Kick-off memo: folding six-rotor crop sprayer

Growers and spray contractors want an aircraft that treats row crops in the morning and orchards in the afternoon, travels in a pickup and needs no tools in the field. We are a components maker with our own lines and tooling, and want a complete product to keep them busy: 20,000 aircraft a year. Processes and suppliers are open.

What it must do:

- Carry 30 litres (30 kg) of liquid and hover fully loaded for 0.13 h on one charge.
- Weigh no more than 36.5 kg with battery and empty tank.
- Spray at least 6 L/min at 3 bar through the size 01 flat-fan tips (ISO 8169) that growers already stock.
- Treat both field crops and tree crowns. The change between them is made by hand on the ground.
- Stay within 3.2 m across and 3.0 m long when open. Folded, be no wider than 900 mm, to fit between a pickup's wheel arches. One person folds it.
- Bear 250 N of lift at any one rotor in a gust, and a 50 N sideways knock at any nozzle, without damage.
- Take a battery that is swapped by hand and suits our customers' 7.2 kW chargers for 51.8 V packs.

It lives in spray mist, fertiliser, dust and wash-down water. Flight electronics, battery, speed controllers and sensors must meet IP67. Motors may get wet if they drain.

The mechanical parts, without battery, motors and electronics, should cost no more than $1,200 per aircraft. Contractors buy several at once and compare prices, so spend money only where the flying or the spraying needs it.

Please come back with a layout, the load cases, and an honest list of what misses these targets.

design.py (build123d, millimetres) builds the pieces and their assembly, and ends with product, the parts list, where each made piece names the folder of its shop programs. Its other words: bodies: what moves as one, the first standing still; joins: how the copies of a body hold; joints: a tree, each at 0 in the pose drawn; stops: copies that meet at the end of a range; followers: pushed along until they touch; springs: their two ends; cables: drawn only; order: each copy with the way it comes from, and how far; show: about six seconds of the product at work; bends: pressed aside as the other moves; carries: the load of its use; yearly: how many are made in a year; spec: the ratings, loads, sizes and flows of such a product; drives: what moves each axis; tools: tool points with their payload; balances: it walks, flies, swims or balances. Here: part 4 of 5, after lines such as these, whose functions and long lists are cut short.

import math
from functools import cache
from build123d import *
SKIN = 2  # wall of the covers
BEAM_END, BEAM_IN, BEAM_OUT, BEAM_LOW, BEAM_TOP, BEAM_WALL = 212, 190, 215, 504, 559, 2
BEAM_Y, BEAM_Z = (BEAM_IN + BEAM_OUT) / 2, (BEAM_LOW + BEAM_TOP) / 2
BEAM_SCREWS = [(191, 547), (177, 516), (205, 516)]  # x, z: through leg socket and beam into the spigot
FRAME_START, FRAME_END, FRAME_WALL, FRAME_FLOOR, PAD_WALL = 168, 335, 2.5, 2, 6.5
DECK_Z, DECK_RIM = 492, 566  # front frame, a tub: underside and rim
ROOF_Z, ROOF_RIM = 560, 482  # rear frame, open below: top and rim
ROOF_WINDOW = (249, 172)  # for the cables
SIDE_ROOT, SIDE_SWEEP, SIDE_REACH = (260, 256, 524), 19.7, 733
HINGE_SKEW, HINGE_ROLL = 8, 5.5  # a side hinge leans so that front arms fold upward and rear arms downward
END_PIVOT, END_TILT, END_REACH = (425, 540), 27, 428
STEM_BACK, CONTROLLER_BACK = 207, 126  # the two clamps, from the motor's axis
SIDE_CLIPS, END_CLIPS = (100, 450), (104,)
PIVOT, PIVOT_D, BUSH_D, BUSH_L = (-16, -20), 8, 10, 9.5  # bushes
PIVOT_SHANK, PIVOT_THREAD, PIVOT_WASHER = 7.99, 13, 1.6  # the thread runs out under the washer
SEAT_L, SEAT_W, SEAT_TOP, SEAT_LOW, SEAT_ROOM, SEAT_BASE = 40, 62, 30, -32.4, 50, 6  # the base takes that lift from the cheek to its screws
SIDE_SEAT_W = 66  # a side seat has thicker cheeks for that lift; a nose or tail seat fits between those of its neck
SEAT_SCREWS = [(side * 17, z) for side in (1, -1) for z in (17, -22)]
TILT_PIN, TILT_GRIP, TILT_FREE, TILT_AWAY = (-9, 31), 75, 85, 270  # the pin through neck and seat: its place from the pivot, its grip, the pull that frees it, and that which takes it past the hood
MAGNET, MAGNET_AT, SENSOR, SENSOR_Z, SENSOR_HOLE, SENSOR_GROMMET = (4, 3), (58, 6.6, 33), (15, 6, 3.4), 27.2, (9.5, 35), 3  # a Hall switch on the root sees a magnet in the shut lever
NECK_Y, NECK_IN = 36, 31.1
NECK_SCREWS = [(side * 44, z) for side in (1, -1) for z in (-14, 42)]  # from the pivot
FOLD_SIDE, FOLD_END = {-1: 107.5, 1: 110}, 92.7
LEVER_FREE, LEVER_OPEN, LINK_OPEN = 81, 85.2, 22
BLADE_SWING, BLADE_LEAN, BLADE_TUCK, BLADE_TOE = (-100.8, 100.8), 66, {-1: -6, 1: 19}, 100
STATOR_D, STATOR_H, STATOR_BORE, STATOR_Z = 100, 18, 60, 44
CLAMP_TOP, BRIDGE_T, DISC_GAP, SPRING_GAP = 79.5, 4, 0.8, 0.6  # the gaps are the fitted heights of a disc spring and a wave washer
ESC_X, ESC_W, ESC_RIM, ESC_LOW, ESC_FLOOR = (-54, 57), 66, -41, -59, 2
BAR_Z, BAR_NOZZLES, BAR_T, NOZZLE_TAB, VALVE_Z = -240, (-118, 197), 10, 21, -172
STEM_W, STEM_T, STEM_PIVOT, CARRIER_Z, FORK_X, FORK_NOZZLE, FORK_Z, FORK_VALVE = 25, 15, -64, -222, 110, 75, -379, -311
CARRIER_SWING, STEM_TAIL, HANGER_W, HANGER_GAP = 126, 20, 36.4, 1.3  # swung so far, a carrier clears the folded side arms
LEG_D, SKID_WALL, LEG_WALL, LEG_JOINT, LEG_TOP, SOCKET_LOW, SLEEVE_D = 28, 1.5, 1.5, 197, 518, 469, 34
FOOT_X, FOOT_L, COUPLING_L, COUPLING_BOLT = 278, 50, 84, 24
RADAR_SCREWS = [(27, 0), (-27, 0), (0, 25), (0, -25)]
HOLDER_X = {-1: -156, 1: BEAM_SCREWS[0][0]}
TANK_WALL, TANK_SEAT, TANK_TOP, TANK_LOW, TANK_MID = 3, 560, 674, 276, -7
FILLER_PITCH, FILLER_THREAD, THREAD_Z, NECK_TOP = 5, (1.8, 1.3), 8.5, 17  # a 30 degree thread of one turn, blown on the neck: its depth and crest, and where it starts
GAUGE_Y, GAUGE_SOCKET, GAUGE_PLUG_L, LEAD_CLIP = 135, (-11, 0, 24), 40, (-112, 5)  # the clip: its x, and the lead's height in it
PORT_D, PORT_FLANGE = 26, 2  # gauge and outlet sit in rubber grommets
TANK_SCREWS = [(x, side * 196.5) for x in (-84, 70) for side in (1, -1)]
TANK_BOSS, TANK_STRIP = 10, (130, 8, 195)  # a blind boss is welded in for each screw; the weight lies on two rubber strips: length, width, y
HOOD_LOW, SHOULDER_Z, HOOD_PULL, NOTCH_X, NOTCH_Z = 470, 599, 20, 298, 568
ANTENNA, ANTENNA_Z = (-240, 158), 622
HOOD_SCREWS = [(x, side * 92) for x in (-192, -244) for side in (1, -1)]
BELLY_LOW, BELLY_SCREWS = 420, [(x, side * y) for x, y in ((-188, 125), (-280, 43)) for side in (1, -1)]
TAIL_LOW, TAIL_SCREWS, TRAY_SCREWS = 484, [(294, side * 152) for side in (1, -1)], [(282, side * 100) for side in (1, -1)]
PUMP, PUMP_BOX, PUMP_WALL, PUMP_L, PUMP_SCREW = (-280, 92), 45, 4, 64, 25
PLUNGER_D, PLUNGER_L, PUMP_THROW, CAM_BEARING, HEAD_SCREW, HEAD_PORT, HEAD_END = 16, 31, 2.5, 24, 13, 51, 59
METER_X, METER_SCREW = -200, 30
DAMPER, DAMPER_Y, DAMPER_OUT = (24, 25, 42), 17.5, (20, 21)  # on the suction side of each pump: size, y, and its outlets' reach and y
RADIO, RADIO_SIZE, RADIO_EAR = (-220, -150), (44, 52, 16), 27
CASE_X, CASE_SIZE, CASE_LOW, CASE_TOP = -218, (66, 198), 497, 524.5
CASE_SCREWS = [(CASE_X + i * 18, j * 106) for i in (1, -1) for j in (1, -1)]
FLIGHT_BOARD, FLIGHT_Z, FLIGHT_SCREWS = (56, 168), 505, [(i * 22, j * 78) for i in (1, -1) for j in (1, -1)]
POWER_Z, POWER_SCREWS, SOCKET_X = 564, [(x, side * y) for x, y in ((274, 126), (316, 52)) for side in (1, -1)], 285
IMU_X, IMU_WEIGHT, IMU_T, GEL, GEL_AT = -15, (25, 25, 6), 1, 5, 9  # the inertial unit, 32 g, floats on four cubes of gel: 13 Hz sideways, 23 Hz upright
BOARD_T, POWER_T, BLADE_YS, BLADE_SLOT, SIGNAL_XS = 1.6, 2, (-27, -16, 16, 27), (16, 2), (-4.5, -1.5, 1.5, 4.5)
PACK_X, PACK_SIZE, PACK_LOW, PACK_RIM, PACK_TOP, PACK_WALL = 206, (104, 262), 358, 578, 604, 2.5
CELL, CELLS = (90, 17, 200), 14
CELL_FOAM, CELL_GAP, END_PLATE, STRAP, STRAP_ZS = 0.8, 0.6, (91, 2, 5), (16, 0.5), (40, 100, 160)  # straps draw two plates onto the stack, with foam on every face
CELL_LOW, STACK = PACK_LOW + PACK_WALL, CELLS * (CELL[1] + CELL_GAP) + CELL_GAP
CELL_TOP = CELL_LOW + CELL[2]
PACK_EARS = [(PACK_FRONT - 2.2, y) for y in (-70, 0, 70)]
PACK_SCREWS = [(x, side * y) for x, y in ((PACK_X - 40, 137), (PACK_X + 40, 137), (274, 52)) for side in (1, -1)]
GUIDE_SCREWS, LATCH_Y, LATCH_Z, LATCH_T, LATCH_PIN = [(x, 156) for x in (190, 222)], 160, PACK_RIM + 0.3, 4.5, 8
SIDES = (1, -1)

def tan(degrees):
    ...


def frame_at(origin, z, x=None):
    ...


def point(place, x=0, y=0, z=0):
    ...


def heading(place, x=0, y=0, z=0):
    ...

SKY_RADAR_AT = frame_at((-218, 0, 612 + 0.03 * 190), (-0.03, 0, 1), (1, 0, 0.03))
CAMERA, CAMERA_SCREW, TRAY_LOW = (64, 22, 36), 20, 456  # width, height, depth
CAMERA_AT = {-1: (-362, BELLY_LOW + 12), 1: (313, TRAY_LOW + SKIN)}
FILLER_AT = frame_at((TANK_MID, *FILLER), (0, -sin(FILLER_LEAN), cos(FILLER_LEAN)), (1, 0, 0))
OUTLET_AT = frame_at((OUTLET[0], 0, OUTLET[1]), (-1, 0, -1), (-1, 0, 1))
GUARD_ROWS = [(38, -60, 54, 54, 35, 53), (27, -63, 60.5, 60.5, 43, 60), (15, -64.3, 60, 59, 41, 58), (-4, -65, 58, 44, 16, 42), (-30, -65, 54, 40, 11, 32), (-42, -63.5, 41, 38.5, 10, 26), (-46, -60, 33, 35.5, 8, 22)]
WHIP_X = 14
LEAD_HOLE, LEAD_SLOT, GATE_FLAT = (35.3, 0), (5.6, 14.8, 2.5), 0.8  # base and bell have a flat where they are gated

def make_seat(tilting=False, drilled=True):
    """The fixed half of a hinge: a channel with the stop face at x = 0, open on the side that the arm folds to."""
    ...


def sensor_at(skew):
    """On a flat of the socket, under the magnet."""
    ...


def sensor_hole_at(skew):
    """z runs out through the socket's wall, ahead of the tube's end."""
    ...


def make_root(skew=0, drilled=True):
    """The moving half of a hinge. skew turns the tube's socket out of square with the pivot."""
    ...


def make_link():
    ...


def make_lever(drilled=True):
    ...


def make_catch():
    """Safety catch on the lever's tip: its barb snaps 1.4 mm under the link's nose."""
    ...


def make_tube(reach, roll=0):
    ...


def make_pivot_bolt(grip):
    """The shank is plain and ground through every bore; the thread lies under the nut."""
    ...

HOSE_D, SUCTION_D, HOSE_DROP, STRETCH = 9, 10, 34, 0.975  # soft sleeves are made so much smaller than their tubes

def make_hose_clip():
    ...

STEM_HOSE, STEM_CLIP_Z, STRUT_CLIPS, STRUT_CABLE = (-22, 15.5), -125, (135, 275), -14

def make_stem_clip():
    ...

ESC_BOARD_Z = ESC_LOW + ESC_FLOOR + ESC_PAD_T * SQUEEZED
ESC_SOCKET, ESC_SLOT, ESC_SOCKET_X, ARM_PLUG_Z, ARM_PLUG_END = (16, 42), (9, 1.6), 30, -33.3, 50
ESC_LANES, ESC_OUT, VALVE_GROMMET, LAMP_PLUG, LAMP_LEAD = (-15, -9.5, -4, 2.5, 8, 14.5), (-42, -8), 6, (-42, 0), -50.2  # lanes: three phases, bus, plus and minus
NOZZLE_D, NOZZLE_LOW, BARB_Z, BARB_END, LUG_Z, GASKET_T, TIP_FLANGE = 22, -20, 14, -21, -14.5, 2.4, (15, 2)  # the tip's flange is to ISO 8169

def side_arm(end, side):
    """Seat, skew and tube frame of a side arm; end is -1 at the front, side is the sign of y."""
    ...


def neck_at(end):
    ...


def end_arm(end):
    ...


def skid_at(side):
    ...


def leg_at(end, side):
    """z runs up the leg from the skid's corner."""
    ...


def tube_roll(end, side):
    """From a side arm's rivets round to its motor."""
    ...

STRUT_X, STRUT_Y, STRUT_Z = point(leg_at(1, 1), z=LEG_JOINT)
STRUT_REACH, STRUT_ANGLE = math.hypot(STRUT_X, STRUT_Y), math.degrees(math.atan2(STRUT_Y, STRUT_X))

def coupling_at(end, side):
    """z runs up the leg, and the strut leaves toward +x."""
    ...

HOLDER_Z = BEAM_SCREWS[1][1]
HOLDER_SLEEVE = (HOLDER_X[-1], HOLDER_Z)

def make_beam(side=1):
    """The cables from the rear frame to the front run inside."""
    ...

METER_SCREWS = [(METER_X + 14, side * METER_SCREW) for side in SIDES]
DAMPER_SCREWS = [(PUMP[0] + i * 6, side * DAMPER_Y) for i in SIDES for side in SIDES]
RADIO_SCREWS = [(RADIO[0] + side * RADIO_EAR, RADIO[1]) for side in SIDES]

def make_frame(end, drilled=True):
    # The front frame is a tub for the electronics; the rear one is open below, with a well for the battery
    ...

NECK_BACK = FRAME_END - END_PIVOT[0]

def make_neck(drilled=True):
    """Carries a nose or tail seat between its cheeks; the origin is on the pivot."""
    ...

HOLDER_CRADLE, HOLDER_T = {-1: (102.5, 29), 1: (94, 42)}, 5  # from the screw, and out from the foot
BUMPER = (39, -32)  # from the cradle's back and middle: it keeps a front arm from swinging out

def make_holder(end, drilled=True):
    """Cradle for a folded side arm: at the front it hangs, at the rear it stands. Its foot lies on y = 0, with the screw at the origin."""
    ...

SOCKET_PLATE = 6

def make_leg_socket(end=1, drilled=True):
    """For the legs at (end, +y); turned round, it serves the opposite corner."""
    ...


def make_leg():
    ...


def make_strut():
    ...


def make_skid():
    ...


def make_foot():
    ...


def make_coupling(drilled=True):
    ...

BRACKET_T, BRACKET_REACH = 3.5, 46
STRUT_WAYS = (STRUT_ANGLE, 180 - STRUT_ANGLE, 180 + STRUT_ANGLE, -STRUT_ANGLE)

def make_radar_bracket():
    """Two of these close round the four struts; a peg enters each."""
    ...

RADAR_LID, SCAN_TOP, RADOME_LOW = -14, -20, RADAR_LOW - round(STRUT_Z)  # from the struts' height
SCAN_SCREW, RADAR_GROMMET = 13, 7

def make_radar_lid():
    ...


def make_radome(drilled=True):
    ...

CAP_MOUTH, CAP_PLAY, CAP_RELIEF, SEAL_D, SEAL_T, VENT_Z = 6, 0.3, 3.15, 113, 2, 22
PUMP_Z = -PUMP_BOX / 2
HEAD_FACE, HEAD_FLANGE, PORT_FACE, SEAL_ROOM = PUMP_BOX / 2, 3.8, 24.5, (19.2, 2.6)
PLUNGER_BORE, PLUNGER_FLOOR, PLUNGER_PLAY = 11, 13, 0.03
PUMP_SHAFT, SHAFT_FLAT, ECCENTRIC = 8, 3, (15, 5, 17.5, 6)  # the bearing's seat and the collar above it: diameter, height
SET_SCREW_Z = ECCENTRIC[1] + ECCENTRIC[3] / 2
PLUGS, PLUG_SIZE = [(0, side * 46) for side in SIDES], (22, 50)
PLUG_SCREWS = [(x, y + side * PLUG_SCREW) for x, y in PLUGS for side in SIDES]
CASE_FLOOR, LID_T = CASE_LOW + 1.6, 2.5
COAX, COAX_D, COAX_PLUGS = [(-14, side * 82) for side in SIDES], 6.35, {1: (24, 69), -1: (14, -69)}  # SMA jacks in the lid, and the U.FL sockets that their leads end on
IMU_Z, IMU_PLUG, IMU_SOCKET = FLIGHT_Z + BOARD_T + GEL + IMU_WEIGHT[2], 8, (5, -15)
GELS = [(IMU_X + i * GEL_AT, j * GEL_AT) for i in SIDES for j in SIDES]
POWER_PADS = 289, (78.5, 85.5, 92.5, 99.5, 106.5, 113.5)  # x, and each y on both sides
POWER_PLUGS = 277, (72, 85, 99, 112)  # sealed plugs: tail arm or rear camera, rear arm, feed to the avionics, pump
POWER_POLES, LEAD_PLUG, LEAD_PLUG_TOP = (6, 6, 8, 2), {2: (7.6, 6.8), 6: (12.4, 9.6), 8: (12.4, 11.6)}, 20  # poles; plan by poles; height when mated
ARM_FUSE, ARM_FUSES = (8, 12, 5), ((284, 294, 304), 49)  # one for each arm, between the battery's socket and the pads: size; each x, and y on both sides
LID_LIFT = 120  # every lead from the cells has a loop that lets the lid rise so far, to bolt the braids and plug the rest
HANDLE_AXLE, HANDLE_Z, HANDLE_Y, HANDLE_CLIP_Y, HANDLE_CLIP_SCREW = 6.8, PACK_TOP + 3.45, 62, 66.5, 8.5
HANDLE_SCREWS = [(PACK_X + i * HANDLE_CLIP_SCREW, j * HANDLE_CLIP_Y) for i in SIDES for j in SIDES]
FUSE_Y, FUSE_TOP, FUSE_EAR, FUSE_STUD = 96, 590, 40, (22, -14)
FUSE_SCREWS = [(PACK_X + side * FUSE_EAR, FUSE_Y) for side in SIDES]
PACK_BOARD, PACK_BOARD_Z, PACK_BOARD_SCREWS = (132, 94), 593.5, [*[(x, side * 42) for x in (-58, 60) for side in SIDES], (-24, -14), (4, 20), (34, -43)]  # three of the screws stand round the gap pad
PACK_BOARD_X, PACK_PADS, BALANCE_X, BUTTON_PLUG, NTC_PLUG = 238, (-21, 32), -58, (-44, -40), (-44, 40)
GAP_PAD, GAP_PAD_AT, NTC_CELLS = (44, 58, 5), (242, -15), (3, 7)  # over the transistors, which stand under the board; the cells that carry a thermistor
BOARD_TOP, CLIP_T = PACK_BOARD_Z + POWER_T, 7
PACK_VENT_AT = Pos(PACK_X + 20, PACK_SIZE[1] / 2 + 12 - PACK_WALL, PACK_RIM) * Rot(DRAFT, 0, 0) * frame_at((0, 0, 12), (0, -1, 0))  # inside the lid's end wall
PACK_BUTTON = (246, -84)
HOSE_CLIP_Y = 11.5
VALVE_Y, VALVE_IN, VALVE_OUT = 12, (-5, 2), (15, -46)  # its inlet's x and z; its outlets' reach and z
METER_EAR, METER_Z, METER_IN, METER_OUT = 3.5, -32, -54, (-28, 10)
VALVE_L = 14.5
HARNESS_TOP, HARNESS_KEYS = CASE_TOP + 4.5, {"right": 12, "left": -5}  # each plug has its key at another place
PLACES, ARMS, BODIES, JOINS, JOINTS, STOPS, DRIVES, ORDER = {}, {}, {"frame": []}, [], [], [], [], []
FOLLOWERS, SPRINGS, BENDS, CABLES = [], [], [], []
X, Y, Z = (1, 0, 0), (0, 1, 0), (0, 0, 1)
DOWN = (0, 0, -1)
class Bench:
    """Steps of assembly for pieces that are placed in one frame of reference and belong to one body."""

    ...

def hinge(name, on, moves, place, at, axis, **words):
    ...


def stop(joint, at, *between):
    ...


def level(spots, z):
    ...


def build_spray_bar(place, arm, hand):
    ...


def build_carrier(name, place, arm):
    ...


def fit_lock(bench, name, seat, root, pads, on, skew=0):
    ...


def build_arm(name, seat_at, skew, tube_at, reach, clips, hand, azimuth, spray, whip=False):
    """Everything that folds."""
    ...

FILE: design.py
def stowed(name, azimuth):
    """Lock open, and both blades laid back along the arm; those of a rear arm lean out until the front arm has passed."""
    out = {"rear left": -BLADE_LEAN, "rear right": BLADE_LEAN}.get(name, 0)
    return {f"{name} rotor": 90 - azimuth + out, f"{name} blade a": 90, f"{name} blade b": -90, f"{name} lever": LEVER_FREE, f"{name} link": LINK_OPEN}


def fit_pump(name, place):
    pump, crank = shop.at(place), Bench(place, f"{name} shaft")
    box = Bench(place)
    case = box.put("Crankcase")
    for side in SIDES:
        box.drive("End plug", [(0, side * PUMP_L / 2, PUMP_Z)], (0, side, 0), 10, (case, "press"))
    pump.mount(f"{name} case", box, DOWN, 60)
    fixed, shaft = crank.unit(("Pump motor", "Pump motor shaft"), ("frame", crank.body), Pos(0, 0, FRAME_FLOOR), None, 0)
    throw = Pos(0, PUMP_THROW, PUMP_Z - ECCENTRIC[1] / 2)
    eccentric = crank.put("Eccentric", DOWN, 20, throw)
    crank.drive("Set screw M3x8", [(0, SHAFT_FLAT + 8, throw.position.Z + SET_SCREW_Z)], Y)
    bearing = crank.put("Eccentric bearing", DOWN, 10, throw, (eccentric, "press"))
    pump.mount(f"{name} motor", crank, Z, 130)
    pump.drive("Button screw M4x10", [(0, side * PUMP_SCREW, FRAME_FLOOR + 3) for side in SIDES], Z)
    hinge(name, "frame", crank.body, place, (0, 0, 0), Z)
    DRIVES.append({"joint": name, "by": [fixed, shaft], "rated": 0.3, "peak": 0.4, "speed": 12000})  # 2 x 1 ml at 2,000 rpm; the driver cuts off at the peak, 8 bar
    for k, turn in (("a", 0), ("b", 180)):
        bore, slide = pump.at(place * Rot(0, 0, turn) * Pos(0, 0, PUMP_Z)), f"{name} plunger {k}"
        across = lambda x: frame_at((x, 0, 0), X)
        plunger = bore.put("Plunger", X, 40, across(CAM_BEARING / 2), body=slide)
        bore.put("Plunger seal", X, 25, across(HEAD_FACE + SEAL_ROOM[1] / 2))
        spring = bore.put("Plunger spring", X, 25, across(CAM_BEARING / 2 + PLUNGER_FLOOR))
        head = Bench(bore.place)
        head.put("Pump head")
        for side in SIDES:
            head.drive("Outlet valve" if heading(bore.place, y=side)[1] * place.position.Y > 0 else "Inlet valve", [(HEAD_PORT, side * PORT_FACE, 0)], (0, side, 0), 15)
        bore.mount(f"{slide} head", head, [(36, 0, 0), (0, 0, -90)])
        bore.drive("Button screw M4x8", [(HEAD_FACE + HEAD_FLANGE, side * HEAD_SCREW, side * HEAD_SCREW) for side in SIDES], X, path=[(45, 0, 0), (0, 0, -90)])
        JOINTS.append({"name": slide, "type": "slide", "on": "frame", "moves": slide, "at": point(bore.place, 20), "axis": heading(bore.place, 1), "range": (-PUMP_THROW, PUMP_THROW)})
        FOLLOWERS.append({"joint": slide, "between": [plunger, bearing], "toward": -1})
        SPRINGS.append({"copy": spring, "from": [slide, point(bore.place, CAM_BEARING / 2 + PLUNGER_FLOOR)], "to": ["frame", point(bore.place, HEAD_END - 3)]})


def build_gear(side):
    """A skid with its two legs."""
    gear = Bench(Rot(0, 0, 90 - 90 * side))
    skid = gear.put("Skid", at=skid_at(1))
    for end in SIDES:
        gear.put("Foot", at=skid_at(1) * frame_at((end * FOOT_X, 0, 0), X), join=(skid, "press"), along=skid)
    for end in SIDES:
        joint = gear.at(gear.place * coupling_at(end, 1))
        coupling = joint.put("Leg coupling", Z, 60)
        tube = joint.put("Leg", Z, 60, join=(coupling, "glue"))
        joint.drive("Button screw M5x40", [(0, 17, way * COUPLING_BOLT) for way in SIDES], Y)
        joint.drive("Lock nut M5", [(0, -17, way * COUPLING_BOLT) for way in SIDES], (0, -1, 0), 15)
        gear.put("Leg socket right" if end > 0 else "Leg socket left", heading(leg_at(end, 1), z=1), 70, join=(tube, "glue"))
    return gear


def build_radar():
    radar = Bench(Pos(0, 0, STRUT_Z))
    lid = radar.put("Radar lid")
    radar.put("Radar grommet", Z, 10, Pos(0, 0, RADAR_LID), (lid, "snap"))
    motor_at = Pos(0, 0, SCAN_TOP)
    fixed, shaft = radar.unit(("Scan motor", "Scan motor shaft"), ("frame", "scanner"), motor_at, DOWN, 30)
    radar.drive("Sealing screw M3x10", [(0, side * SCAN_SCREW, RADAR_LID) for side in SIDES], Z)
    radar.put("Radar scanner", DOWN, 20, motor_at, (shaft, "press"), "scanner")
    cup = Bench(radar.place)
    radome = cup.put("Radome", join=(lid, "weld"))
    cup.put("Breather", Z, 100, Pos(0, 0, RADOME_LOW + SKIN), (radome, "glue"))
    radar.mount("radome", cup, DOWN, 90)
    hinge("radar scan", "frame", "scanner", radar.place, (0, 0, -25), Z)
    DRIVES.append({"joint": "radar scan", "by": [fixed, shaft], "rated": 0.02, "peak": 0.05, "speed": 5400})
    return radar


def build_tank():
    bench = Bench()
    tank = bench.put("Tank")
    for x, y in TANK_SCREWS:
        bench.put("Tank boss", DOWN, 20, Pos(x, y, TANK_SEAT), (tank, "weld"))
    for piece, place, travel in (("Level gauge", Pos(TANK_MID, GAUGE_Y, TANK_TOP + 8), 370), ("Outlet filter", OUTLET_AT, 40)):
        grommet = bench.at(place).put("Tank grommet", Z, 15, join=(tank, "snap"))
        fitted = bench.at(place).put(piece, Z, travel, Pos(0, 0, PORT_FLANGE), (grommet, "press"))
        if piece == "Level gauge":
            bench.at(place).put("Gauge plug", (-1, 0, 0), 20, Pos(0, 0, PORT_FLANGE), (fitted, "snap"))
    bench.put("Lead clip", Z, 20, Pos(LEAD_CLIP[0], GAUGE_Y, TANK_TOP), (tank, "weld"))
    return bench


def cell_y(k):
    return (k - (CELLS - 1) / 2) * (CELL[1] + CELL_GAP)


def build_battery():
    pack, top = Bench(body="battery"), Bench(body="battery")
    case = pack.put("Battery case")
    stack, along = Bench(Pos(PACK_X, 0, CELL_LOW), "battery"), (0, 1, 0)
    last = first = stack.put("End plate", at=Pos(0, -STACK / 2 - END_PLATE[1], 0))
    cells = []
    for k in range(CELLS + 1):
        last = stack.put("Cell foam", along, 20, Pos(0, cell_y(k - 0.5), 0), (last, "glue"))
        last = stack.put("Cell" if k < CELLS else "End plate", along, 20, Pos(0, cell_y(k) if k < CELLS else STACK / 2, 0), (last, "glue"))
        cells += [last] * (k < CELLS)
    for z in STRAP_ZS:
        stack.put("Cell strap", at=Pos(0, 0, z), join=(first, "tie"), in_place="wound")
    for k in NTC_CELLS:
        stack.put("Cell thermistor", Z, 30, Pos(-12, cell_y(k), CELL[2]), (cells[k], "glue"))
    pack.mount("cell stack", stack, Z, 230)
    potting = pack.put("Potting", join=(case, "glue"), in_place="poured")
    JOINS.extend([potting, name, "glue"] for name in (first, *cells, last))
    lid = top.put("Battery lid")
    handle = top.put("Battery handle", Z, 20, Pos(PACK_X, 0, HANDLE_Z), body="battery handle")
    for side in SIDES:
        top.put("Handle clip", Z, 20, Pos(PACK_X, side * HANDLE_CLIP_Y, PACK_TOP))
    top.drive("Button screw M3x12", level(HANDLE_SCREWS, PACK_TOP + CLIP_T), Z)
    hinge("battery handle", "battery", "battery handle", top.place, (PACK_X, 0, HANDLE_Z), Y, range=(0, 180), holds_by="hand")
    for end in (0, 180):
        stop("battery handle", end, handle, lid)
    top.put("Main fuse", DOWN, 30, Pos(PACK_X, FUSE_Y, FUSE_TOP))
    top.drive("Button screw M4x10", level(FUSE_SCREWS, FUSE_TOP - 3), DOWN, 35)
    top.put("Battery button", Z, 25, Pos(*PACK_BUTTON, PACK_TOP))
    top.drive("Panel nut", [(*PACK_BUTTON, PACK_TOP - PACK_WALL)], DOWN, 40)
    top.put("Breather", [(0, -4, 0), (0, 0, -30)], at=PACK_VENT_AT, join=(lid, "glue"))
    top.put("Gap pad", DOWN, 30, Pos(*GAP_PAD_AT, BOARD_TOP), (lid, "glue"))
    circuit = top.put("Battery board", DOWN, 30, Pos(PACK_BOARD_X, 0, PACK_BOARD_Z))
    top.drive("Button screw M3x6", [(PACK_BOARD_X + x, y, PACK_BOARD_Z) for x, y in PACK_BOARD_SCREWS], DOWN, 25)
    plug = top.put("Battery plug", DOWN, 30, Pos(SOCKET_X, 0, 0), (circuit, "solder"))
    top.put("Battery plug seal", DOWN, 15, Pos(SOCKET_X, 0, 0), (plug, "glue"))
    pack.put("Battery seal", Z, 20)
    pack.mount("battery top", top, Z, LID_LIFT)
    pack.drive("Sealing screw M3x10", level(PACK_SCREWS + PACK_EARS, PACK_RIM - 4), DOWN)
    return pack, case


def build_avionics():
    box, circuit, cover = (Bench(Pos(CASE_X, 0, 0)) for _ in range(3))
    case = box.put("Avionics case")
    box.put("Breather", Z, 40, Pos(0, 0, CASE_FLOOR), (case, "glue"))
    bare = circuit.put("Flight board", at=Pos(0, 0, FLIGHT_Z))
    for (x, y), side in zip(PLUGS, HARNESS_KEYS):
        socket = circuit.put(f"Harness socket {side}", Z, 30, Pos(x, y, 0), (bare, "solder"))
        circuit.put("Harness seal", Z, 15, Pos(x, y, 0), (socket, "glue"))
    circuit.drive("Button screw M3x6", level(PLUG_SCREWS, FLIGHT_Z), DOWN)
    gels = circuit.drive("Gel cube", level(GELS, FLIGHT_Z + BOARD_T), Z, 20, (bare, "glue"))
    weight = circuit.put("Inertial weight", Z, 20, Pos(IMU_X, 0, IMU_Z - IMU_WEIGHT[2]))
    JOINS.extend([weight, gel, "glue"] for gel in gels)
    circuit.put("Inertial board", Z, 20, Pos(IMU_X, 0, IMU_Z), (weight, "glue"))
    box.mount("flight board", circuit, Z, 40)
    box.drive("Button screw M3x6", level(FLIGHT_SCREWS, FLIGHT_Z + BOARD_T), Z, 35)
    box.put("Lid seal", Z, 20)
    cover.put("Avionics lid")
    cover.drive("Antenna jack", level(COAX, CASE_TOP), Z, 20, path=[(0, 0, -20)])
    cover.drive("Jack nut", level(COAX, CASE_TOP + LID_T), Z, 15)
    box.mount("avionics lid", cover, Z, 20)
    for (x, y), side in zip(PLUGS, HARNESS_KEYS):
        box.put(f"Harness plug {side}", Z, 20, Pos(x, y, 0))
    return box


def build_hood():
    hood = Bench()
    hood.put("Hood")
    for piece, place in (*[("RTK antenna", Pos(ANTENNA[0], side * ANTENNA[1], ANTENNA_Z)) for side in SIDES], ("Upward radar", SKY_RADAR_AT)):
        hood.at(place).put(piece, Z, 20)
        hood.at(place).drive("Thin nut M10", [(0, 0, -SKIN)], DOWN, 20)
    return hood


def with_camera(cover, end, screw):
    bench, (x, z) = Bench(), CAMERA_AT[end]
    bench.put(cover)
    bench.put("Camera", Z, 60, Pos(x, 0, z) * Rot(0, 0, 90 - 90 * end))
    bench.drive("Button screw M4x10", [(x, side * CAMERA_SCREW, z - screw) for side in SIDES], DOWN, 30)
    return bench


# The frame on its gear
shop = Bench(steps=ORDER)
FRAMES = {-1: shop.put("Front frame")}
BEAMS = {}
for side in SIDES:
    BEAMS[side] = shop.put("Beam right" if side > 0 else "Beam left", X, 60, Pos(0, side * BEAM_Y, BEAM_Z), (FRAMES[-1], "glue"))
    shop.drive("Short sleeve", [(HOLDER_SLEEVE[0], side * (BEAM_OUT - BEAM_WALL), HOLDER_SLEEVE[1])], (0, -side, 0), 30)
FRAMES[1] = shop.put("Rear frame", X, 60)
JOINS.extend([FRAMES[1], beam, "glue"] for beam in BEAMS.values())
HOLDERS, BUMPERS = {}, {}
for side in SIDES:
    out = (0, side, 0)
    shop.mount(f"gear {side}", build_gear(side), out, 60)
    face = BEAM_OUT + SOCKET_PLATE
    shop.drive("Button screw M5x16", [(end * x, side * face, z) for end in SIDES for k, (x, z) in enumerate(BEAM_SCREWS) if k or end < 0], out)
    for end, y, z in ((-1, BEAM_OUT, HOLDER_Z), (1, face, BEAM_SCREWS[0][1])):
        HOLDERS[end, side] = shop.put("Front holder" if end < 0 else "Rear holder", out, 30, Pos(HOLDER_X[end], side * y, z) * Rot(0, 0, 90 - 90 * side))
        shop.drive("Button screw M5x20" if end > 0 else "Button screw M5x40", [(HOLDER_X[end], side * (y + HOLDER_T), z)], out)
    BUMPERS[side] = shop.put("Bumper", Z, 15, Pos(HOLDER_X[1], side * (y + HOLDER_CRADLE[1][1] + BUMPER[0]), z + HOLDER_CRADLE[1][0] + BUMPER[1]), (HOLDERS[1, side], "snap"))
    shop.drive("Lock nut M5", [(HOLDER_X[-1], side * BEAM_IN, HOLDER_Z)], (0, -side, 0), 15)

# Struts and radar
cross = shop.at(Pos(0, 0, STRUT_Z))
for angle, coupling in zip(STRUT_WAYS, (1, 2, 3, 4)):
    ray = Bench(cross.place * Rot(0, 0, angle))
    strut = ray.put("Strut", at=frame_at((0, 0, 0), X, Z), join=(f"Leg coupling-{coupling}", "glue"))
    for x in STRUT_CLIPS if angle == STRUT_WAYS[1] else ():
        ray.put("Strut clip", X, STRUT_REACH - x, Pos(x, 0, 0), (strut, "press"))
    cross.at(ray.place).mount(strut.lower(), ray, [(-26, 0, 0), (0, 0, 40)])
for way, place in ((Z, Location()), (DOWN, Rot(180, 0, 0))):
    cross.put("Radar bracket", way, 30, place)
cross.mount("radar", build_radar(), DOWN, 30)
cross.drive("Tapping screw 3.5x16", level(RADAR_SCREWS, BRACKET_T), Z)

# Pumps, meter, avionics and power board
for side, name in ((-1, "left pump"), (1, "right pump")):
    fit_pump(name, Pos(PUMP[0], side * PUMP[1], DECK_Z))
    shop.put("Damper right" if side > 0 else "Damper left", DOWN, 50, Pos(PUMP[0], side * DAMPER_Y, DECK_Z))
shop.drive("Button screw M4x8", level(DAMPER_SCREWS, DECK_Z + FRAME_FLOOR), Z)
shop.put("Radio", Z, 110, Pos(*RADIO, CASE_LOW))
shop.drive("Button screw M4x8", level(RADIO_SCREWS, CASE_LOW + 3), Z)
shop.put("Flow meter", DOWN, 40, Pos(METER_X, 0, DECK_Z))
shop.drive("Button screw M4x8", level(METER_SCREWS, DECK_Z - METER_EAR), DOWN)
shop.mount("avionics", build_avionics(), Z, 110)
shop.drive("Button screw M4x8", level(CASE_SCREWS, CASE_LOW + 3), Z)
shop.drive("Standoff", level(HOOD_SCREWS, CASE_TOP + 2.5), Z, 20)
power_board = shop.put("Power board", Z, 40, Pos(0, 0, POWER_Z))  # it is sealed under a silicone coat
shop.put("Battery socket", Z, 30, Pos(SOCKET_X, 0, 0), (power_board, "solder"))
for side in SIDES:
    for x in ARM_FUSES[0]:
        shop.put("Arm fuse", Z, 10, Pos(x, side * ARM_FUSES[1], POWER_Z + POWER_T), (power_board, "solder"))
shop.drive("Button screw M3x8", level(POWER_SCREWS, POWER_Z + POWER_T), Z)
for y, poles in zip(POWER_PLUGS[1], POWER_POLES):
    spots = [(POWER_PLUGS[0], side * y, POWER_Z + POWER_T) for side in SIDES]
    shop.drive(f"Lead socket {poles}", spots, Z, 10, (power_board, "solder"))
    shop.drive(f"Lead plug {poles}", spots, Z, 15)
for side in SIDES:
    guide = shop.put("Battery guide", Z, 50, Pos(PACK_X, 0, 0) * Rot(0, 0, 90 - 90 * side) * Pos(-PACK_X, 0, 0))
    shop.drive("Button screw M4x10", [(x, side * y, ROOF_Z + 4) for x, y in GUIDE_SCREWS], Z, 25)

# The side arms: end, side, hand of the rotor, and where its blades point, from the arm's line
SIDE_ARMS = {"rear left": (1, -1, 1, 96), "rear right": (1, 1, -1, 84), "front left": (-1, -1, -1, 80), "front right": (-1, 1, 1, 98)}

for name, (end, side, hand, azimuth) in SIDE_ARMS.items():
    seat_at, skew, tube_at = side_arm(end, side)
    hinge_bench = shop.at(seat_at)
    hinge_bench.drive("Arm grommet", [(-SEAT_L, 0, 0)], X, 15, (FRAMES[end], "snap"))
    seat = hinge_bench.put("Arm seat", X, 30)
    hinge_bench.drive("Button screw M5x14", [(SEAT_BASE - SEAT_L, y, z) for y, z in SEAT_SCREWS], X, 55)
    bar = build_spray_bar(tube_at * Pos(SIDE_REACH - STEM_BACK, 0, 0), f"{name} arm", end * side)
    arm, root, tube, pads = build_arm(name, seat_at, skew, tube_at, SIDE_REACH, SIDE_CLIPS, hand, azimuth, bar, end < 0)
    hinge_bench.mount(f"{name} arm", arm, X, 50)
    face = SIDE_SEAT_W / 2
    hinge_bench.drive("Side pivot bolt", [(PIVOT[0], face, PIVOT[1])], Y, 80)
    for piece, y in (("Washer M8", face), ("Lock nut M8", face + PIVOT_WASHER)):
        hinge_bench.drive(piece, [(PIVOT[0], -y, PIVOT[1])], (0, -1, 0), 15)
    lever = fit_lock(hinge_bench, name, seat, root, pads, "frame", skew)
    ARMS[name] = seat_at, tube_at, tube_at * Pos(SIDE_REACH, 0, 0), "frame"
    first = {} if end > 0 else {**stowed(twin := name.replace("front", "rear"), SIDE_ARMS[twin][3]), f"{twin} fold": FOLD_SIDE[1]}
    hinge(f"{name} fold", "frame", arm.body, seat_at, (PIVOT[0], 0, PIVOT[1]), Y, range=(0, FOLD_SIDE[end]), after={**first, **stowed(name, azimuth)}, holds_by=[lever, pads[0]])
    stop(f"{name} fold", 0, root, seat)
    stop(f"{name} fold", FOLD_SIDE[end], tube, HOLDERS[-end, side])
    if end < 0:
        BENDS.append([BUMPERS[side], tube])

# Necks, tail cover and lower covers
NECKS = {}
for end in (-1, 1):
    fixed = shop.at(neck_at(end))
    fixed.drive("Arm grommet", [(NECK_BACK, 0, 12)], X, 15, (FRAMES[end], "snap"))
    NECKS[end] = fixed.put("Neck", X, 30)
    fixed.drive("Button screw M5x12", [(NECK_BACK + 5, y, z) for y, z in NECK_SCREWS], X, 20)
shop.put("Tail cover", Z, 150)
shop.drive("Tapping screw 3.5x13", level(TAIL_SCREWS, ROOF_Z - FRAME_FLOOR), DOWN, 110)
shop.mount("belly", with_camera("Belly", -1, 3), [(0, 0, -50), (-400, 0, 0)])
shop.drive("Button screw M4x10", level(BELLY_SCREWS, DECK_Z - 3), DOWN, 90)
shop.mount("tail tray", with_camera("Tail tray", 1, SKIN), [(0, 0, -100), (300, 0, 0)])
shop.drive("Button screw M4x10", level(TRAY_SCREWS, ROOF_Z - 10), DOWN, 110)

# The nose and tail arms
END_ARMS = {"nose": (-1, 1, 97), "tail": (1, -1, 88)}
for name, (end, hand, azimuth) in END_ARMS.items():
    seat_at, fixed, neck = end_arm(end)[0], shop.at(neck_at(end)), NECKS[end]
    hinge_bench = shop.at(seat_at, f"{name} seat")
    seat = hinge_bench.put("Tilt seat", X, 70)
    carrier = build_carrier(name, seat_at * Pos(END_REACH - STEM_BACK, 0, 0), f"{name} arm")
    arm, root, tube, pads = build_arm(name, seat_at, 0, seat_at, END_REACH, END_CLIPS, hand, azimuth, carrier)
    hinge_bench.mount(f"{name} arm", arm, X, 60)
    fixed.drive("Neck pivot bolt", [(0, NECK_Y, 0)], Y, 90)
    for piece, y in (("Washer M8", NECK_Y), ("Lock nut M8", NECK_Y + PIVOT_WASHER)):
        fixed.drive(piece, [(0, -y, 0)], (0, -1, 0), 15)
    spot, freed = (TILT_PIN[0], end * TILT_GRIP / 2, TILT_PIN[1]), {f"{name} pin": TILT_FREE}
    pin, = fixed.at(body=f"{name} pin").drive("Tilt pin", [spot], (0, end, 0), TILT_FREE)
    JOINTS.append({"name": f"{name} pin", "type": "slide", "on": "frame", "moves": f"{name} pin", "at": point(neck_at(end), *spot), "axis": Y, "range": (0, TILT_AWAY), "holds_by": "hand", "comes_out": True})
    stop(f"{name} pin", 0, pin, neck)
    lever = fit_lock(hinge_bench, name, seat, root, pads, f"{name} seat")
    ARMS[name] = seat_at, seat_at, seat_at * Pos(END_REACH, 0, 0), f"{name} seat"
    hinge(f"{name} tilt", "frame", f"{name} seat", neck_at(end), (0, 0, 0), (0, -1, 0), range=(-END_TILT, 0), after=freed, holds_by=[pin, seat])
    hinge(f"{name} fold", f"{name} seat", arm.body, neck_at(end), (0, 0, 0), Y, range=(0, FOLD_END), after={**stowed(name, azimuth), **freed, f"{name} carrier": CARRIER_SWING, f"{name} tilt": -END_TILT}, holds_by=[lever, pads[0]])
    for at in (-END_TILT, 0):
        stop(f"{name} tilt", at, seat, neck)
    stop(f"{name} fold", 0, root, seat)
    stop(f"{name} fold", FOLD_END, root, seat)

# Hood, tank and battery
shop.mount("hood", build_hood(), Z, 160)
for side in SIDES:
    shop.put("Grille", Z, 20, Pos(CASE_X, side * HOOD_SCREWS[0][1], SHOULDER_Z))
shop.drive("Button screw M4x12", level(HOOD_SCREWS, SHOULDER_Z + 3.5), Z)
for side in SIDES:
    shop.put("Tank strip", Z, 20, Pos(TANK_MID, side * TANK_STRIP[2], BEAM_TOP), (BEAMS[side], "glue"))
shop.mount("tank", build_tank(), Z, 360)
shop.drive("Long sleeve", level(TANK_SCREWS, BEAM_TOP - BEAM_WALL), DOWN, 60)
for x, y in TANK_SCREWS:
    shop.put("Hose holder", DOWN, 20, Pos(x, y, BEAM_LOW) * Rot(0, 0, 0 if y > 0 else 180))
shop.drive("Cap screw M5x70", level(TANK_SCREWS, BEAM_LOW - 1.2), DOWN)
lid_bench = Bench(FILLER_AT, "filler cap")
filler_cap = lid_bench.put("Filler cap")
lid_bench.put("Filler seal", DOWN, 30, Pos(0, 0, NECK_TOP), (filler_cap, "press"))
lid_bench.put("Vent valve", DOWN, 30, Pos(0, 0, VENT_Z), (filler_cap, "snap"))
shop.at(FILLER_AT).mount("filler cap", lid_bench, Z, 15, lead=FILLER_PITCH, at=point(FILLER_AT))
JOINTS.append({"name": "filler cap", "type": "screw", "on": "frame", "moves": "filler cap", "at": point(FILLER_AT), "axis": heading(FILLER_AT, z=1), "pitch": FILLER_PITCH, "range": (0, 720), "comes_out": True})
pack, pack_case = build_battery()
shop.mount("battery", pack, Z, 280)
LATCHES = {"right latch": 1, "left latch": -1}
for name, side in LATCHES.items():
    post = shop.at(Pos(PACK_X, side * LATCH_Y, LATCH_Z) * Rot(0, 0, 90 - 90 * side))
    latch = post.put("Battery latch", Z, 20, body=name)
    washer = post.put("Wave washer", Z, 20, Pos(0, 0, LATCH_T))
    post.put("Latch washer", Z, 20, Pos(0, 0, LATCH_T + SPRING_GAP))
    post.drive("Tapping screw 3.5x13", [(0, 0, LATCH_T + SPRING_GAP + 1.2)], Z)
    hinge(name, "frame", name, post.place, (0, 0, 0), Z, holds_by=[washer, latch])
JOINTS.append({"name": "battery", "type": "slide", "on": "frame", "moves": "battery", "at": (PACK_X, 0, ROOF_Z), "axis": Z, "range": (0, 280), "after": dict.fromkeys(LATCHES, 90), "holds_by": "hand", "comes_out": True})
stop("battery", 0, pack_case, guide)


# ---------------------------------------------------------------- cables and hoses: inside the covers and tubes
# Each hose is drawn up to its barb; it is pushed over it and held by an ear clamp
# Cables run in braided sleeves through beams and tubes, and are laced to the frame beside their pads and plugs
RED, BLACK, HOSE = "red rubber", "black rubber", "white plastic"
POWER_D, PHASE_D, BUS_D, LEAD_D, SENSOR_LEAD = 5.5, 4, 3.5, 2.5, 1.6


def on(body, place, *corners):
    return [(body, Vector(point(place, *corner))) for corner in corners]


def fixed_way(*corners):
    return on("frame", Location(), *corners)


def cable(d, finish, *ways):
    """Straight runs between corners, which are rounded to three diameters."""
    corners = [corner for way in ways for corner in way]
    legs = [b[1] - a[1] for a, b in zip(corners, corners[1:])]
    wants = [0, *[3.2 * d * tan(a.get_angle(b) / 2) for a, b in zip(legs, legs[1:])], 0]
    shares = [min(1, 0.99 * leg.length / (a + b + 0.01)) for leg, a, b in zip(legs, wants, wants[1:])]
    through = []
    for k, (body, corner) in enumerate(corners):
        back, sides = wants[k] * min(shares[max(k - 1, 0):k + 1]), [(j, way) for j, way in ((k - 1, -1), (k, 1)) if 0 <= j < len(legs)]
        for j, way in sides if back > 0.5 else sides[:1]:
            along = legs[j].normalized()
            through.append([body, [round(v, 1) for v in corner + along * way * back], [round(v, 3) for v in along]])
    CABLES.append({"d": d, "finish": finish, "through": through})


def from_power_pad(k, side, outward=True):
    """Up, and along the board's rear edge, past the plugs."""
    x, y, z = POWER_PADS[0], side * POWER_PADS[1][k], POWER_Z + 22
    return fixed_way((x, y, POWER_Z + POWER_T + 2), (x, y, z), *[(x - 2, side * 134, z)] * outward)


def from_power_plug(k, side, lane=0, outward=True):
    """Its wires lean out of the plug, and run under the cover's roof."""
    x, y, top = POWER_PLUGS[0] + lane, POWER_PLUGS[1][k], POWER_Z + POWER_T + LEAD_PLUG_TOP
    over = [(x, side * (y + 9), top + 7), (x, side * 130, top + 7)] if outward else [(x + 9, side * y, top + 7)]
    return fixed_way((x, side * y, top), *over)


def through_roof(side, i, j, low):
    """Over the roof to its outer window, where the cables stand in rows, and down."""
    x, y, z = ROOF_WINDOW[0] + 6 * i, ROOF_WINDOW[1] + 6 * j, POWER_Z + 20 + 2 * i
    return fixed_way((280 + 3 * i, side * 148, z), (x, side * y, z), (x, side * y, low))


def to_tail(side, x, y, z):
    """Down through the roof's inner window, under the rib and up to the neck."""
    return fixed_way((x, side * y, POWER_Z + 25), (x, side * y, 530), (276, side * 68, z), (274, side * 30, z))


def through_beam(side, y, z):
    """Past the tank's sleeves, and further in through both spigots."""
    return fixed_way(*[(x, side * (y - 3 * (abs(x) > 150)), z) for x in (232, 165, 110, -110, -165, -226)])


def from_avionics(side, x, y, top):
    return fixed_way((CASE_X + x, side * y, HARNESS_TOP + 10), (CASE_X + x, side * y, top))


def from_radio(x, y, top):
    return fixed_way((RADIO[0] + x, RADIO[1] + y, CASE_LOW + RADIO_SIZE[2]), (RADIO[0] + x, RADIO[1] + y, top))


def to_whip(side):
    return from_radio(-8, -10, 545) if side < 0 else from_radio(12, 10, 585) + fixed_way((-206, 125, 585))


def into_arm(name, y, z, start):
    """Through the seat, with a bow for the fold, and into the tube."""
    seat_at, _, _, body = ARMS[name]
    skew = side_arm(*SIDE_ARMS[name][:2])[1] if name in SIDE_ARMS else 0
    waves = [(55 + 45 * k, y, z / 2 + 16 * (-1) ** k) for k in range(6)]  # 40 mm of slack or more, which the fold draws out
    return on(body, seat_at, (start, y, z), (-33, y, z)) + on(f"{name} arm", seat_at, (-12, y, z + (7 if skew else 1)), (12, y, z)) + on(f"{name} arm", seat_at * Rot(0, 0, skew), (32, y, z), *waves, (305, y, z))


def to_controller(name, lane):
    """Out of the tube's end, round under the motor and back to the supply plug."""
    return on(f"{name} arm", ARMS[name][2], (-70, lane * 0.8, 6), (37, lane, 8), (37, lane, ARM_PLUG_Z), (ARM_PLUG_END - CONTROLLER_BACK, lane, ARM_PLUG_Z))


def wire_arm(name, plus, minus, control, start, whip=False):
    """plus, minus and control are the ways from the boards to the hinge."""
    seat_at, _, motor_at, seat_body = ARMS[name]
    arm, esc_at, top = f"{name} arm", motor_at * Pos(-CONTROLLER_BACK, 0, 0), ESC_BOARD_Z + POWER_T
    for (y, way), finish, lane in zip((plus, minus), (RED, BLACK), ESC_LANES[4:]):
        cable(POWER_D, finish, way, into_arm(name, y, 0, start), to_controller(name, lane))
    cable(BUS_D, BLACK, control(0), into_arm(name, 0, -4, start), to_controller(name, ESC_LANES[3]))
    skew = side_arm(*SIDE_ARMS[name][:2])[1] if name in SIDE_ARMS else 0
    lead_at, way = seat_at * sensor_hole_at(skew), math.copysign(1, skew)
    cable(SENSOR_LEAD, BLACK, control(1), on(seat_body, seat_at, (start, 0, 4), (-33, 0, 4)), on(arm, seat_at, (-12, 0, 3), (12, 0, 4)), on(arm, seat_at * Rot(0, 0, skew), (48, -way * 8, 8), (48, way * 10, 13)),
          on(arm, lead_at, (0, 0, 16), (0, 0, 33), (16, 0, 30.8)), on(arm, seat_at * sensor_at(skew), (-SENSOR[0] / 2 - 10, 0, 3.2), (-SENSOR[0] / 2, 0, 1.7)))
    for k, lane in enumerate(ESC_LANES[:3]):
        x, y = LEAD_HOLE[0], (k - 1) * 4.4
        cable(PHASE_D, BLACK, on(arm, motor_at, (x, y, STATOR_Z - 3), (x, y, 20), (x, lane, -10), (x, lane, ARM_PLUG_Z)), on(arm, esc_at, (ARM_PLUG_END, lane, ARM_PLUG_Z)))
    cable(1.5, BLACK, on(arm, esc_at, (LAMP_LEAD, 0, ESC_LOW), (LAMP_LEAD, 0, top + 8), (*LAMP_PLUG, top + 8), (*LAMP_PLUG, top)))
    if whip:
        cable(2, BLACK, control(2), into_arm(name, 0, -8, start), on(arm, motor_at, (-70, -8, -8), (29, -8, -8), (29, 0, -31), (WHIP_X, 0, -31), (WHIP_X, 0, GUARD_ROWS[-1][0] + 7)))


def valve_lead(name):
    top = ESC_BOARD_Z + POWER_T
    return on(f"{name} arm", ARMS[name][2] * Pos(-CONTROLLER_BACK, 0, 0), (*ESC_OUT, top), (*ESC_OUT, -29.5), (-58, ESC_OUT[1], -31))


def pipe_valve(body, place, side, half, z, nozzles, nozzle_z):
    """The two hoses from a valve to its nozzles."""
    y, out, barb = side * (half + VALVE_Y), z + VALVE_OUT[1], nozzle_z + BARB_Z
    for x in nozzles:
        way, run = math.copysign(1, x), abs(x) + BARB_END - VALVE_OUT[0]
        bends = [(way * (VALVE_OUT[0] + run * 0.28), y, out), (x + way * (BARB_END - run * 0.28), 0, barb)]
        cable(HOSE_D - 1, HOSE, on(body, place, (way * VALVE_OUT[0], y, out), *bends, (x + way * BARB_END, 0, barb)))


def main_hose(side):
    """From the rear head of a pump out under the front frame."""
    return [(PUMP[0] + HEAD_PORT, side * (PUMP[1] + PORT_FACE + VALVE_L), PORT_Z), (PUMP[0] + HEAD_PORT, side * 166, 479), (-180, side * 174, 484)]


def under_beam(side):
    y, z = side * (TANK_SCREWS[0][1] + HOSE_CLIP_Y), BEAM_LOW - 6
    return [(-180, side * 174, 484), (-130, y, z), (118, y, z), (165, side * 172, 476)]


PORT_Z = DECK_Z + PUMP_Z
for name, (end, side, _, _) in SIDE_ARMS.items():
    seat_at, tube_at, motor_at, _ = ARMS[name]
    up = math.copysign(1, heading(seat_at, y=1)[2])
    if end > 0:
        ways = [(way * up * 6, from_power_pad(k, side) + through_roof(side, 1, j, 524 + way * 6)) for k, j, way in ((3, -1, 1), (2, 0, -1))]
        control = lambda k: from_power_plug(1, side, 4.5 - 9 * k) + through_roof(side, 1, 1 + 0.7 * k, 522)
    else:
        ways = [(way * up * 6, from_power_pad(k, side) + through_roof(side, 0, j, BEAM_Z + way * 3) + through_beam(side, 209.2, BEAM_Z + way * 3)[:-1] + fixed_way((-215, side * 206.2, BEAM_Z + way * 3))) for k, j, way in ((5, 1, 1), (4, 0, -1))]
        control = lambda k: (from_avionics(side, 2 - 4 * k, 66, 556) if k < 2 else to_whip(side)) + fixed_way((-222 - 3 * k, side * (120 if k < 2 else 178), 548))
    wire_arm(name, *ways, control, -66 if end > 0 else -52, end < 0)
    arm, bar_at, hand = f"{name} arm", motor_at * Pos(-STEM_BACK, 0, 0), end * side
    y = hand * (BAR_T + VALVE_Y)
    cable(LEAD_D, BLACK, valve_lead(name), on(arm, bar_at, (23, hand * 13, -60), (6, hand * 13, -75), (6, hand * 13, VALVE_Z + 30), (6, y + hand * 6, VALVE_Z + 8), (6, y + hand * 6, VALVE_Z - 9)))
    feed = under_beam(side) + [(228, side * 172, 472), (254, side * 240, 474)] if end > 0 else [*main_hose(side)[:2], (-250, side * 236, 478)]
    cable(HOSE_D, HOSE, fixed_way(*feed), on(arm, tube_at, (50, 0, -44), (85, 0, -HOSE_DROP), (SIDE_CLIPS[1] + 30, 0, -HOSE_DROP)), on(arm, bar_at, (VALVE_IN[0] - 8, y, -85), (VALVE_IN[0], y, -130), (VALVE_IN[0], y, VALVE_Z + VALVE_IN[1])))
    pipe_valve(arm, bar_at, hand, BAR_T, VALVE_Z, BAR_NOZZLES, BAR_Z)

for name, (end, _, _) in END_ARMS.items():
    seat_at, _, motor_at, _ = ARMS[name]
    neck = lambda y, z=0: on("frame", neck_at(end), (-112, y, 9 + z), (-84, y, 9 + z))
    if end > 0:
        ways = [(way * 6, from_power_pad(k, -1, False) + to_tail(-1, 305, POWER_PADS[1][k] + 2, 502 + way * 3) + fixed_way((284, way * 6, 549)) + neck(way * 6)[1:]) for k, way in ((1, 1), (0, -1))]
        control = lambda k: from_power_plug(0, 1, 2 - 4 * k, False) + to_tail(1, 310 - 5 * k, 76 + 8 * k, 492 - 4 * k) + fixed_way((290, 0, 546 + 6 * k)) + neck(0, 6 * k - 3)[1:]
    else:
        # plus and minus lie side by side all the way, so that their fields cancel at the compass
        ways = [(way * 6, from_power_pad(k, 1) + through_roof(1, -1, k - 1, z) + through_beam(1, 203.4, z) + fixed_way((-238 + 3 * way, 172, 577), (-286 + 3 * way, 120, 582), (-286 + 3 * way, 34, 582), (-304, -way * 6, 549)) + neck(way * 6)[1:])
                for k, way, z in ((1, -1, 531), (0, 1, 525))]
        control = lambda k: from_avionics(1 - 2 * k, -6, 26, 574) + fixed_way((-272, 0, 574), (-292, 0, 556 - 6 * k)) + neck(0, 6 * k - 5)
    wire_arm(name, *ways, control, -58)
    arm, carrier, stem_at = f"{name} arm", f"{name} carrier", motor_at * Pos(-STEM_BACK, 0, 0)
    y, beam = STEM_T / 2 + VALVE_Y, CARRIER_Z + 8
    if end > 0:
        feed = [(165, 172, 476), (215, 170, 462), (300, 100, 444), (362, 44, 446), (395, 0, 503)]
    else:
        feed = [(PUMP[0] - HEAD_PORT, -PUMP[1] - PORT_FACE - VALVE_L, PORT_Z), (PUMP[0] - HEAD_PORT, -164, 476), (-382, -164, 479), (-380, -22, 482), (-420, 0, 505)]
    cable(HOSE_D, HOSE, fixed_way(*feed), on(arm, seat_at, (14, 0, -44), (80, 0, -HOSE_DROP), (END_REACH - STEM_BACK - 32, 0, -HOSE_DROP)), on(carrier, stem_at, (*STEM_HOSE, -90), (*STEM_HOSE, beam + 45)))
    for side in SIDES:
        x = side * FORK_X
        cable(HOSE_D, HOSE, on(carrier, stem_at, (*STEM_HOSE, beam + 45), (STEM_HOSE[0], y - 2, beam), (x + VALVE_IN[0], y, beam - 8), (x + VALVE_IN[0], y, FORK_VALVE + VALVE_IN[1])))
        cable(LEAD_D, BLACK, valve_lead(name), on(carrier, stem_at, (23, 16, -85), (8 + side * 2, 13, -110), (8 + side * 2, 13, CARRIER_Z), (x + 7, 13, CARRIER_Z), (x + 7, 13, FORK_VALVE + 30), (x + 7, y + 6, FORK_VALVE + 8), (x + 7, y + 6, FORK_VALVE - 9)))
        pipe_valve(carrier, stem_at * Pos(x, 0, 0), 1, STEM_T / 2, FORK_VALVE, (FORK_NOZZLE, -FORK_NOZZLE), FORK_Z)

# Tank to meter, meter to pumps, pumps to the main hoses; the Y pieces at the branches are not drawn
cable(12, HOSE, on("frame", OUTLET_AT, (28, 0, 11 + PORT_FLANGE), (46, 0, 11 + PORT_FLANGE)), fixed_way((-172, 0, 362), (METER_X - 6, 0, 400), (METER_X - 6, 0, DECK_Z + METER_IN)))
for side in SIDES:
    inner, outer, z = side * (PUMP[1] - PORT_FACE - VALVE_L), side * (PUMP[1] + PORT_FACE + VALVE_L), DECK_Z + METER_Z
    cable(SUCTION_D, HOSE, fixed_way((METER_X + METER_OUT[0], side * METER_OUT[1], z), (PUMP[0] + DAMPER_OUT[0], side * METER_OUT[1], z)))
    for way in SIDES:
        x, y = PUMP[0] + way * HEAD_PORT, side * DAMPER_OUT[1]
        cable(SUCTION_D, HOSE, fixed_way((PUMP[0] + way * DAMPER_OUT[0], y, PORT_Z), (x, y, PORT_Z), (x, inner, PORT_Z)))
    cable(HOSE_D, HOSE, fixed_way(*main_hose(side)))
    cable(HOSE_D, HOSE, fixed_way((PUMP[0] - HEAD_PORT, outer, PORT_Z), (PUMP[0] - HEAD_PORT, side * 162, 474), *main_hose(side)[2:]))

    # Supply and bus to the avionics, and what they serve
    cable(LEAD_D, BLACK, from_power_plug(3, side, -2), through_roof(side, -1, 1, ROOF_Z - 4))  # the pump's wires run on in the feed's sleeve
    cable(5, BLACK, from_power_plug(2, side), through_roof(side, -1, 1, 537.5), through_beam(side, 203.4, 537.5), fixed_way((-226, side * 130, 560)), from_avionics(side, 6, 58, 560)[::-1])
    cable(BUS_D, BLACK, from_avionics(side, -6, 50, 573), fixed_way((-250, side * 70, 573), (PUMP[0], side * (PUMP[1] - 8), 573), (PUMP[0], side * (PUMP[1] - 8), DECK_Z + FRAME_FLOOR + 38)))
    (x, y), (u, v), top = COAX[side < 0], COAX_PLUGS[side], FLIGHT_Z + BOARD_T
    cable(LEAD_D, BLACK, fixed_way((CASE_X + x, y, CASE_TOP + 11), (CASE_X + x, y, 586), (ANTENNA[0], side * ANTENNA[1], 586), (ANTENNA[0], side * ANTENNA[1], ANTENNA_Z - 10)))
    cable(1.1, BLACK, on("frame", Pos(CASE_X, 0, 0), (x + 2.5, y, CASE_TOP - 5), (u - 6, y, CASE_TOP - 5), (u, v, CASE_TOP - 5), (u, v, top + 1.5)))
cable(1, BLACK, on("frame", Pos(CASE_X, 0, 0), (IMU_X + IMU_PLUG + 3, 0, IMU_Z + IMU_T + 1.5), (14, 4, IMU_Z + 2.5), (18, IMU_SOCKET[1], IMU_Z + 2.5), (*IMU_SOCKET, IMU_Z + 2.5), (*IMU_SOCKET, FLIGHT_Z + BOARD_T + 4)))  # a soft loop
cable(BUS_D, BLACK, from_avionics(-1, 0, 30, 565), on("frame", SKY_RADAR_AT, (0, 0, -30), (0, 0, -10)))
cable(5, BLACK, from_avionics(-1, 6, 66, 562), fixed_way((-212, -110, 562)), from_radio(8, 14, 560)[::-1])
cable(BUS_D, BLACK, from_avionics(-1, -6, 36, 572), fixed_way((-276, -18, 572), (-310, -4, 530), (-310, -2, 443), (CAMERA_AT[-1][0] + 6, 0, 443)))
cable(BUS_D, BLACK, from_avionics(1, -6, 36, 572), fixed_way((-276, 18, 572), (-308, 4, 530), (-308, 0, 480), (METER_X - 16, 0, 480)))
cable(BUS_D, BLACK, from_power_plug(0, -1, 0, False), fixed_way((310, -76, POWER_Z + 25), (310, -76, 494), (285, -40, 480), (285, 0, 469), (CAMERA_AT[1][0] - 6, 0, 469)))
cable(BUS_D, BLACK, from_avionics(1, 6, 44, 575), fixed_way((-205, 150, 578), (-166, 166, 582), (-156, 160, 664), *[(LEAD_CLIP[0] + dx, GAUGE_Y, TANK_TOP + LEAD_CLIP[1]) for dx in (-18, 12)],
                                                       *[(TANK_MID + GAUGE_SOCKET[0] - GAUGE_PLUG_L - dx, GAUGE_Y, TANK_TOP + 8 + PORT_FLANGE + GAUGE_SOCKET[2]) for dx in (14, 0)]))
strut_at = Pos(0, 0, STRUT_Z) * Rot(0, 0, 180 - STRUT_ANGLE)
cable(BUS_D, BLACK, from_avionics(1, 6, 66, 552), fixed_way((-205, 140, 545), (-205, 160, 478), (-176, 178, 474)), on("frame", leg_at(-1, 1), (14, -16, 440), (12, -14, LEG_JOINT + 45)),
      on("frame", strut_at, (STRUT_REACH - 62, 21, -6), (STRUT_CLIPS[1] + 24, 0, STRUT_CABLE), (STRUT_CLIPS[0] - 24, 0, STRUT_CABLE), (82, 21, -6), (52, 14, 22), (0, 0, 23), (0, 0, SCAN_TOP)))

# In the battery: flat straps from cell to cell, sleeved flat copper braids of 40 mm2 with ring lugs through the fuse to the board, the balance lead, and the leads of button and thermistors
for k in range(CELLS - 1):
    x = PACK_X + (25 if k % 2 else -25)
    cable(1.5, "copper", on("battery", Location(), (x, cell_y(k), CELL_TOP), (x, cell_y(k), CELL_TOP + 6), (x, cell_y(k + 1), CELL_TOP + 6), (x, cell_y(k + 1), CELL_TOP)))
x, y, z, end, front = PACK_BOARD_X + PACK_PADS[0], PACK_PADS[1], FUSE_TOP + FUSE_STUD[1], cell_y(CELLS - 1), PACK_X - 43
stud = PACK_X - FUSE_STUD[0]
cable(4, RED, on("battery", Location(), (PACK_X + 25, end, CELL_TOP), (PACK_X + 25, end, z), (front, end, z), (front, 24, z), (stud + 5, 24, z), (stud, FUSE_Y - 5, z)))
cable(4, RED, on("battery", Location(), (PACK_X + FUSE_STUD[0], FUSE_Y - 5, z), (PACK_X + FUSE_STUD[0], 70, z), (x, 56, z), (x, y, z), (x, y, PACK_BOARD_Z)))
cable(4, BLACK, on("battery", Location(), (PACK_X + 25, -end, CELL_TOP), (PACK_X + 25, -end, z), (front, -end, z), (front, -y, z), (x, -y, z), (x, -y, PACK_BOARD_Z)))
x, z = PACK_BOARD_X + BALANCE_X, CELL_TOP + 9
cable(2, BLACK, on("battery", Location(), (PACK_X, cell_y(3), CELL_TOP), (PACK_X, cell_y(3), z), (PACK_X + 42, cell_y(3), z), (PACK_X + 42, 0, z), (x, 0, z), (x, 0, PACK_BOARD_Z - 4)))
x, y = PACK_BOARD_X + BUTTON_PLUG[0], BUTTON_PLUG[1]
cable(2, BLACK, on("battery", Location(), (*PACK_BUTTON, PACK_TOP - 14), (*PACK_BUTTON, PACK_RIM + 3), (x, y, PACK_RIM + 3), (x, y, PACK_BOARD_Z - 4)))
for k in NTC_CELLS:
    x, y, z = PACK_BOARD_X + NTC_PLUG[0], NTC_PLUG[1], CELL_TOP + 11.5
    cable(1.5, BLACK, on("battery", Location(), (PACK_X - 12, cell_y(k), CELL_TOP + 2), (PACK_X - 12, cell_y(k), z), (PACK_X + 38 + k, cell_y(k), z), (PACK_X + 38 + k, y + k, z), (x, y, z), (x, y, PACK_BOARD_Z - 4)))


def copies(piece, shape):
    return [place * shape for place in PLACES[piece]]


if __name__ == "__main__":
    assembly = Compound(children=[
        *copies("Front frame", make_frame(-1)),  # Front frame
        *copies("Rear frame", make_frame(1)),  # Rear frame

        *copies("Beam left", make_beam(-1)),  # Beam left
        *copies("Beam right", make_beam(1)),  # Beam right
        *copies("Neck", make_neck()),  # Neck
        *copies("Front holder", make_holder(-1)),  # Front holder
        *copies("Rear holder", make_holder(1)),  # Rear holder
        *copies("Skid", make_skid()),  # Skid
        *copies("Foot", make_foot()),  # Foot
        *copies("Leg coupling", make_coupling()),  # Leg coupling
        *copies("Leg", make_leg()),  # Leg
        *copies("Leg socket left", make_leg_socket(-1)),  # Leg socket left
        *copies("Leg socket right", make_leg_socket(1)),  # Leg socket right
        *copies("Strut", make_strut()),  # Strut
        *copies("Radar bracket", make_radar_bracket()),  # Radar bracket
        *copies("Radar lid", make_radar_lid()),  # Radar lid
        *copies("Radome", make_radome()),  # Radome
        *copies("Arm seat", make_seat()),  # Arm seat
        *copies("Tilt seat", make_seat(True)),  # Tilt seat
        *copies("Arm root", make_root()),  # Arm root
        *copies("Arm root left", make_root(HINGE_SKEW)),  # Arm root left
        *copies("Arm root right", make_root(-HINGE_SKEW)),  # Arm root right
        *copies("Lock link", make_link()),  # Lock link
        *copies("Lock lever", make_lever()),  # Lock lever
        *copies("Lock catch", make_catch()),  # Lock catch
        *copies("Side pivot bolt", make_pivot_bolt(SIDE_SEAT_W)),  # Side pivot bolt
        *copies("Neck pivot bolt", make_pivot_bolt(2 * NECK_Y)),  # Neck pivot bolt
        *copies("Long tube front left", make_tube(SIDE_REACH, tube_roll(-1, -1))),  # Long tube front left
        *copies("Long tube front right", make_tube(SIDE_REACH, tube_roll(-1, 1))),  # Long tube front right
        *copies("Long tube rear left", make_tube(SIDE_REACH, tube_roll(1, -1))),  # Long tube rear left
        *copies("Long tube rear right", make_tube(SIDE_REACH, tube_roll(1, 1))),  # Long tube rear right
        *copies("Short tube", make_tube(END_REACH)),  # Short tube
        *copies("Hose clip", make_hose_clip()),  # Hose clip
        *copies("Stem clip", make_stem_clip()),  # Stem clip
